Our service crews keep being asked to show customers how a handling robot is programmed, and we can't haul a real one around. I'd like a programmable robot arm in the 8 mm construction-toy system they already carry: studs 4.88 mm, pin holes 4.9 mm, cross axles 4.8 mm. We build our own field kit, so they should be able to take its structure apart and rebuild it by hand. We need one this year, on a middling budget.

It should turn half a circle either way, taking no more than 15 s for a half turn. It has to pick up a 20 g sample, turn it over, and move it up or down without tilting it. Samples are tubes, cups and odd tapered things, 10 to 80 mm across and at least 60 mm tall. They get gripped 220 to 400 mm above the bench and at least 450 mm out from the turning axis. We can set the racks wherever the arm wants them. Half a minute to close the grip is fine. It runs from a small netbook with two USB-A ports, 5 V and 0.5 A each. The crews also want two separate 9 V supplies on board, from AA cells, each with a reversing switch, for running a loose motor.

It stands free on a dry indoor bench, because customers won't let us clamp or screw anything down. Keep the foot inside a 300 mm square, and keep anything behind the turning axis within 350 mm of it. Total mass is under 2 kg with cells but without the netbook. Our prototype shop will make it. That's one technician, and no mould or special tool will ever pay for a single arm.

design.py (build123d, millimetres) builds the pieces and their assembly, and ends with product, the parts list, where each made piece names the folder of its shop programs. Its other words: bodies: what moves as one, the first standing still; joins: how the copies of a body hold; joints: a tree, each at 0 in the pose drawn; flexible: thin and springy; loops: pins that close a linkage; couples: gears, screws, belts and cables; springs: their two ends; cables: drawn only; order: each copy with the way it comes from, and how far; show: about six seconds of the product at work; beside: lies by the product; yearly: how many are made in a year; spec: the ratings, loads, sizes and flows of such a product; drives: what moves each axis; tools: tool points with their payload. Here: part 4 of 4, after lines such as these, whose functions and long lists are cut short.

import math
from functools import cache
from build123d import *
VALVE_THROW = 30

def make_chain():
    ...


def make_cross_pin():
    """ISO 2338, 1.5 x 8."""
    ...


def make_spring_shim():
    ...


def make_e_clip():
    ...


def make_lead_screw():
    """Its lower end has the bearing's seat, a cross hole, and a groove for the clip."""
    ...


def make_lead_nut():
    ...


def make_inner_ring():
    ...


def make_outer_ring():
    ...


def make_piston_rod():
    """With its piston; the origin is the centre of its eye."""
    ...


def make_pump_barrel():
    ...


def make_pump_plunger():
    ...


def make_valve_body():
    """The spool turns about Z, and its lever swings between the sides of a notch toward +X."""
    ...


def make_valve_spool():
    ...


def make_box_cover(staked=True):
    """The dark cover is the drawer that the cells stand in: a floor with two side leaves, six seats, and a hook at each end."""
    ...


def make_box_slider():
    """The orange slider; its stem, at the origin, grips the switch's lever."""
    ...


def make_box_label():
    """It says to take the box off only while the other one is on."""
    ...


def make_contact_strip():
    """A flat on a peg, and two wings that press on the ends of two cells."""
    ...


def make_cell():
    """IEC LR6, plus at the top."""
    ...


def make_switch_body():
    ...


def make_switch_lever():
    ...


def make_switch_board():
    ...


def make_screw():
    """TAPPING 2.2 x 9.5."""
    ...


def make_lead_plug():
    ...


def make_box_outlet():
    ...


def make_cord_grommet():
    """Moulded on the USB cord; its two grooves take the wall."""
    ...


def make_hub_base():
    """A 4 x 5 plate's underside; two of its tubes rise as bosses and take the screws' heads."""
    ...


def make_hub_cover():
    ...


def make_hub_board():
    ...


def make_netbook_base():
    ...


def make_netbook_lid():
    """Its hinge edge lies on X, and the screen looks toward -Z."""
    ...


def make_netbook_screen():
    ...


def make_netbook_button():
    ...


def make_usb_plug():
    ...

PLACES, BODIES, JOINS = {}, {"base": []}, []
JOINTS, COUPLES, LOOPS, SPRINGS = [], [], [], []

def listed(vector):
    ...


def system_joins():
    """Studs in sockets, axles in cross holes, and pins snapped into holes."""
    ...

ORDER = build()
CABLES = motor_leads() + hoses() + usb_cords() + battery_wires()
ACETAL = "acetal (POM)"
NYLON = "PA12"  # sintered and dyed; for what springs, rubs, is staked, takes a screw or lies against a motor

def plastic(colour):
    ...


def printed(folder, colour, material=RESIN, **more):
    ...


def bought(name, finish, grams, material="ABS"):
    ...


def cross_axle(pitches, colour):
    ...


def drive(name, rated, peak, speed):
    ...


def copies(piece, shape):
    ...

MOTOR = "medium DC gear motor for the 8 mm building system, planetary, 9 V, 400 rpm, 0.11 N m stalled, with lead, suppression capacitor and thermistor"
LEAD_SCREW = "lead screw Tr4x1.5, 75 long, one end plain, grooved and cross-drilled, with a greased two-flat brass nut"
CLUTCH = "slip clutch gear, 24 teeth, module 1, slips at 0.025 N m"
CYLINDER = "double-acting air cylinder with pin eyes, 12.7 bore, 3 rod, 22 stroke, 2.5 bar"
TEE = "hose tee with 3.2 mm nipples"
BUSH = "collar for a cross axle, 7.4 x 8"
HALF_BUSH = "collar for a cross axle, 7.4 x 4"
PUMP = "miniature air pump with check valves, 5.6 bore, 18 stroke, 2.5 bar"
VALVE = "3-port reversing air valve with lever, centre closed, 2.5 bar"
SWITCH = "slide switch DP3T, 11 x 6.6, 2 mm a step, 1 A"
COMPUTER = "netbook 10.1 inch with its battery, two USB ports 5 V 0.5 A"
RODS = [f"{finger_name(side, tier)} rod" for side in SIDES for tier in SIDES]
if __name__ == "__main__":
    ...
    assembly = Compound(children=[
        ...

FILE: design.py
        *copies("Battery cover", make_box_cover()),  # Battery cover
        *copies("Battery slider", make_box_slider()),  # Battery slider
        *copies("Battery label", make_box_label()),  # Battery label
        *copies("Hub base", make_hub_base()),  # Hub base
        *copies("Hub cover", make_hub_cover()),  # Hub cover
        *copies("Contact strip", make_contact_strip()),  # Contact strip
        *copies("Switch board", make_switch_board()),  # Switch board
        *copies("Hub board", make_hub_board()),  # Hub board
        *copies("Lead screw", make_lead_screw()),  # Lead screw
        *copies("Lead screw nut", make_lead_nut()),  # Lead screw nut
        *copies("Pump", make_pump_barrel()),  # Pump
        *copies("Pump plunger", make_pump_plunger()),  # Pump plunger
        *copies("Valve", make_valve_body()),  # Valve
        *copies("Valve spool", make_valve_spool()),  # Valve spool
        *copies("Slide switch", make_switch_body()),  # Slide switch
        *copies("Slide switch lever", make_switch_lever()),  # Slide switch lever
        *copies("Chain", make_chain()),  # Chain
        *copies("Lead plug", make_lead_plug()),  # Lead plug
        *copies("Battery outlet", make_box_outlet()),  # Battery outlet
        *copies("Cord grommet", make_cord_grommet()),  # Cord grommet
        *copies("USB plug", make_usb_plug()),  # USB plug
        *copies("Cell", make_cell()),  # Cell
        *copies("Screw", make_screw()),  # Screw
        *copies("Piston rod", make_piston_rod()),  # Piston rod
        *copies("Cross pin", make_cross_pin()),  # Cross pin
        *copies("E-clip", make_e_clip()),  # E-clip
        *copies("Spring shim", make_spring_shim()),  # Spring shim
        *copies("Bearing inner ring", make_inner_ring()),  # Bearing inner ring
        *copies("Bearing outer ring", make_outer_ring()),  # Bearing outer ring
        *copies("Netbook", make_netbook_base()),  # Netbook
        *copies("Netbook lid", make_netbook_lid()),  # Netbook lid
        *copies("Netbook screen", make_netbook_screen()),  # Netbook screen
        *copies("Netbook button", make_netbook_button()),  # Netbook button
    ])

product = {
    "name": "Programmable construction-toy robot arm",
    "yearly": 1,
    "pieces": {
        "Axle 2 black": cross_axle(2, "black"),
        "Axle 2 yellow": cross_axle(2, "yellow"),
        "Axle 3 grey": cross_axle(3, "grey"),
        "Axle 4 black": cross_axle(4, "black"),
        "Axle 6 black": cross_axle(6, "black"),
        "Axle 7 black": cross_axle(7, "black"),
        "Axle 8 black": cross_axle(8, "black"),
        "Axle 9 black": cross_axle(9, "black"),
        "Axle 9 grey": cross_axle(9, "grey"),
        "Axle 10 black": cross_axle(10, "black"),
        "Axle 11 grey": cross_axle(11, "grey"),
        "Beam 3 yellow": printed("beam_3", "yellow"),
        "Beam 5 grey": printed("beam_5", "grey"),
        "Beam 5 yellow": printed("beam_5", "yellow"),
        "Beam 7 yellow": printed("beam_7", "yellow"),
        "Beam 9 black": printed("beam_9", "black"),
        "Beam 9 yellow": printed("beam_9", "yellow"),
        "Beam 15 yellow": printed("beam_15", "yellow"),
        "Brick 1x2 black": printed("brick_1x2", "black"),
        "Brick 1x2 dark grey": printed("brick_1x2", "dark grey"),
        "Brick 1x4 black": printed("brick_1x4", "black"),
        "Brick 1x4 dark grey": printed("brick_1x4", "dark grey"),
        "Brick 1x4 grey": printed("brick_1x4", "grey"),
        "Brick 1x4 yellow": printed("brick_1x4", "yellow"),
        "Brick 1x6 black": printed("brick_1x6_nylon", "black", NYLON),
        "Brick 1x6 yellow": printed("brick_1x6", "yellow"),
        "Brick 1x8 yellow": printed("brick_1x8", "yellow"),
        "Brick 1x10 grey": printed("brick_1x10", "grey"),
        "Brick 1x10 yellow": printed("brick_1x10", "yellow"),
        "Brick 1x12 yellow": printed("brick_1x12", "yellow"),
        "Brick 1x14 yellow": printed("brick_1x14", "yellow"),
        "Brick 1x16 yellow": printed("brick_1x16", "yellow"),
        "Plate 1x2 black": printed("plate_1x2", "black"),
        "Plate 1x2 dark grey": printed("plate_1x2", "dark grey"),
        "Plate 1x4 black": printed("plate_1x4", "black"),
        "Plate 1x4 dark grey": printed("plate_1x4", "dark grey"),
        "Plate 1x4 grey": printed("plate_1x4", "grey"),
        "Plate 1x4 yellow": printed("plate_1x4", "yellow"),
        "Plate 1x6 black": printed("plate_1x6_nylon", "black", NYLON),
        "Plate 1x6 yellow": printed("plate_1x6", "yellow"),
        "Plate 1x8 yellow": printed("plate_1x8", "yellow"),
        "Plate 1x10 grey": printed("plate_1x10", "grey"),
        "Plate 1x10 yellow": printed("plate_1x10", "yellow"),
        "Plate 2x4 yellow": printed("plate_2x4", "yellow", NYLON),
        "Plate 2x6 black": printed("plate_2x6_nylon", "black", NYLON),
        "Plate 2x6 yellow": printed("plate_2x6", "yellow"),

        "Plate 2x8 black": printed("plate_2x8", "black"),
        "Baseplate": {"folder": "baseplate", "material": "HIPS", "finish": "#a9ada2 plastic"},
        "Holed plate 2x8 grey": printed("holed_plate", "grey"),
        "Panel 5x11": printed("panel", "yellow"),
        "Curved panel 3x11": printed("curved_panel", "yellow"),
        "Finger beam 11": printed("beam_11", "yellow"),
        "Bent beam 4x6": printed("bent_beam", "yellow"),
        "Angle beam 2x4 grey": printed("angle_2x4", "grey"),
        "Angle beam 2x4 black": printed("angle_2x4", "black"),
        "Angle beam 3x5 dark grey": printed("angle_3x5", "dark grey"),
        "Angle beam 3x5 black": printed("angle_3x5", "black"),
        "Keyed beam 3": printed("keyed_beam_3", "grey"),
        "Cross block": printed("cross_block", "black"),
        "Head frame": printed("head_frame", "yellow"),
        "Thin angle 2x2": printed("short_angle", "black"),
        "Thin angle 3x3": printed("crank_angle", "yellow"),
        "Crank web": printed("crank_web", "grey"),
        "Finger pad": {"folder": "rubber_pad", "material": "TPE", "finish": "black rubber"},
        "Clip tile": printed("clip_tile", "grey", NYLON),
        "Friction pin": bought("connector pin with friction ridges, 4.9 x 16, for the 8 mm building system", "black", 0.17, ACETAL),
        "Smooth pin": bought("connector pin, smooth, 4.7 x 16, for the 8 mm building system", "grey", 0.16, ACETAL),
        "Long friction pin": bought("connector pin with friction ridges, 4.9 x 24, for the 8 mm building system", "black", 0.26, ACETAL),
        "Long smooth pin": bought("connector pin, smooth, 4.7 x 24, for the 8 mm building system", "grey", 0.25, ACETAL),
        "Axle pin": bought("connector pin with cross axle, 4.7 x 16, for the 8 mm building system", "grey", 0.22, ACETAL),
        "Long axle pin": bought("connector pin with cross axle, 4.7 x 24, for the 8 mm building system", "tan", 0.36, ACETAL),
        "Axle 4 with stop": bought("cross axle with end stop, 4.8 x 32, for the 8 mm building system", "grey", 0.6, ACETAL),
        "Bush grey": bought(BUSH, "grey", 0.15),
        "Bush black": bought(BUSH, "black", 0.15),
        "Bush yellow": bought(BUSH, "yellow", 0.15),
        "Half bush": bought(HALF_BUSH, "yellow", 0.1),
        "Half bush black": bought(HALF_BUSH, "black", 0.1),
        "Gear 8": printed("gear_8", "grey"),
        "Gear 16": printed("gear_16", "grey"),
        "Gear 24": printed("gear_24", "grey"),
        "Gear 24 tan": printed("gear_24", "tan"),
        "Gear 40": printed("gear_40", "grey"),
        "Bevel gear 12": printed("bevel_gear", "tan"),
        "Worm": printed("worm", "grey", NYLON),
        "Clutch gear 24": bought(CLUTCH, "white", 2.5, ACETAL),
        "Clutch gear 24 dark grey": bought(CLUTCH, "dark grey", 2.5, ACETAL),
        "Clutch hub": bought(CLUTCH, "dark grey", 0.5, "PA6"),
        "Turntable base": printed("turntable_base", "black"),
        "Turntable ring grey": printed("turntable_ring", "grey", NYLON),
        "Turntable ring black": printed("turntable_ring", "black", NYLON),
        "Motor housing": bought(MOTOR, "grey", 21),
        "Motor cap": bought(MOTOR, "dark grey", 4),
        "Motor output carrier": bought(MOTOR, "orange", 1, "PA6"),
        "Actuator housing": printed("actuator_housing", "dark grey"),
        "Actuator gland": printed("actuator_gland", "dark grey"),
        "Actuator hub": printed("actuator_hub", "orange", NYLON),
        "Actuator dog": printed("actuator_dog", "white", NYLON),
        "Actuator collar": printed("actuator_collar", "black", NYLON),
        "Actuator spring": {"folder": "actuator_spring", "material": "spring steel", "finish": "steel"},
        "Actuator bracket": printed("actuator_bracket", "yellow"),
        "Actuator ram": printed("actuator_ram", "dark grey", NYLON),
        "Cylinder barrel": bought(CYLINDER, "yellow", 2.1),
        "Cylinder head": bought(CYLINDER, "black", 1),
        "Rod eye": bought(CYLINDER, "black", 0.4, ACETAL),
        "Hose tee": bought(TEE, "grey", 0.15, "PA6"),
        "Hose tee black": bought(TEE, "black", 0.15, "PA6"),
        "Air tube": {"folder": "air_tube", "material": "PA6", "finish": plastic("dark grey")},
        "Supply tube": {"folder": "supply_tube", "material": "PA6", "finish": plastic("cream")},
        "Battery case": printed("box_case", "grey", NYLON, set=True),
        "Battery cover": printed("box_cover", "dark grey", NYLON, set=True),
        "Battery slider": printed("box_slider", "orange"),
        "Battery label": bought("self-adhesive label, 52 x 8, printed 'Take off only while the other box is on'", "white", 0.1, "PVC"),
        "Hub base": printed("hub_base", "grey"),
        "Hub cover": printed("hub_cover", "light grey", NYLON),
        "Contact strip": {"folder": "contact_strip", "material": "stainless spring steel 301", "finish": "nickel", "flexible": True},
        "Switch board": {"folder": "switch_board", "material": "FR4", "finish": "green plastic"},
        "Hub board": {"folder": "hub_board", "material": "FR4", "finish": "green plastic"},
        "Lead screw": bought(LEAD_SCREW, "steel", 9, "steel"),
        "Lead screw nut": bought(LEAD_SCREW, "brass", 1, "brass"),
        "Pump": bought(PUMP, "blue", 1.5),
        "Pump plunger": bought(PUMP, "black", 1.5),
        "Valve": bought(VALVE, "dark grey", 4),
        "Valve spool": bought(VALVE, "black", 1),
        "Slide switch": bought(SWITCH, "steel", 0.8, "steel"),
        "Slide switch lever": bought(SWITCH, "black", 0.1),
        "Chain": bought("plastic link chain, 6.4 pitch, 19 links", "black", 1, ACETAL),
        "Lead plug": bought("stacking plug with its share of a 4-core motor lead, 9 V 1 A", "#7b8086 plastic", 5),
        "Battery outlet": bought("4-pole stud socket, 9 V 1 A", "dark grey", 1),
        "Cord grommet": bought("strain relief grommet, moulded on a 3 mm cable", "black", 0.1, "PVC"),
        "USB plug": bought("USB plug, USB-A, moulded on a 3 mm cable of 1 m, 2 A", "black", 20, "PVC"),
        "Cell": {"bought": "CELL AA", "grams": 24},
        "Screw": {"bought": "TAPPING 2.2x9.5"},
        "Piston rod": bought(CYLINDER, "stainless steel", 2.9, "stainless steel 304"),
        "Cross pin": {"bought": "ISO2338 1.5x8"},
        "E-clip": {"bought": "DIN6799 3.2"},
        "Spring shim": bought("shim washer DIN 988, 4 x 8 x 0.5", "steel", 0.15, "steel"),
        "Bearing inner ring": {"bought": "BEARING 684"},
        "Bearing outer ring": {"bought": "BEARING 684"},
        "Netbook": bought(COMPUTER, "black", 950),
        "Netbook lid": bought(COMPUTER, "black", 160),
        "Netbook screen": bought(COMPUTER, "#6c7896 plastic", 158),
        "Netbook button": bought(COMPUTER, "nickel", 2),
    },
    "bodies": BODIES,
    "joins": system_joins() + JOINS,  # studs, axles and pins are made to come apart by hand
    "joints": JOINTS,
    "loops": LOOPS,
    "couples": COUPLES,
    "springs": SPRINGS,
    # On the hubs' 5 V a motor gives 0.02 N m lasting, 0.06 stalled, and 220 rpm free; a worm passes 0.3 of it and the lead screw's train 0.35.
    # Slew 56:1. Lift about 200:1; the arm with its payload asks 0.01 N m of the motor, and the actuator's clutch slips at 1.5 N m on the joint.
    # Roll 33.6:1 behind a clutch that slips at 0.025 N m.
    # Compressor 3:1, 1580 mm3 a turn. At 1.25 bar it asks 0.04 N m on average and 0.12 at most, with the valve's clutch slipping, and turns 50 times a minute; it stalls at 1.9 bar.
    # A rod closes on 120 mm2 against 5 N of seal drag: 10 N at 1.25 bar, 17 N at 1.9 bar. At 1.25 bar the pumps give 0.5 cm3 a second, which moves all four rods at 1 mm a second.
    "drives": [drive("slew", 0.33, 1, 20), drive("lift", 1, 1.5, 6), drive("roll", 0.16, 0.4, 30), drive("compressor", 0.054, 0.16, 300), *[drive(name, 10, 17, 1) for name in RODS]],
    "tools": [{"on": "Finger pad-1", "at": listed(PLACES["Finger pad"][0].position), "payload_kg": 0.02}],
    # Rails: each hub takes 5 V, 0.5 A from its own USB port of the netbook, through a resettable fuse. A motor draws 0.15 A at work and 0.47 A stalled;
    #   a current limiter holds the two together, and the inrush, to 0.48 A, and the controller lies ahead of it. Halting the program, or pulling the two USB plugs, cuts all drives.
    #   There are no brakes, encoders or sensors: the worms and the lift's gearing hold the pose, and the clutches end a move that runs on.
    # Hub 1, port A: lead to the compressor's motor. Hub 1, port B: extension to the plug on the column, lead to the slew motor.
    # Hub 2, port A: extension to the front plug under the boom, lead to the roll motor. Hub 2, port B: extension to the rear plug, lead to the lift motor.
    # Each battery box gives 9 V, 0.75 A through its fuse and reversing switch to its outlet; nothing is plugged in, for they serve as the counterweight.
    # Air: pumps, three tees, rigid tube, valve; from the valve one hose to the feet of all four cylinders (open) and one to their heads (shut).
    "cables": CABLES,
    "order": ORDER,
    "beside": ["Netbook-1", "Netbook lid-1", "Netbook screen-1", "Netbook button-1"],
    "show": [
        {"move": {"slew": 25, "lift": -18}, "seconds": 1.5},
        {"move": {"compressor": 1080, "valve": VALVE_THROW, **dict.fromkeys(RODS, -12)}, "seconds": 1.2},
        {"move": {"slew": -30, "lift": 35, "roll": 90}, "seconds": 2.2},
        {"move": {"compressor": 0, "valve": -VALVE_THROW, **dict.fromkeys(RODS, 0)}, "seconds": 1.2},
        {"move": {"slew": 0, "lift": 0, "roll": 0}, "seconds": 1.5},
    ],
    "spec": {"grams": 1750, "volts": 5, "watts": 5},
}
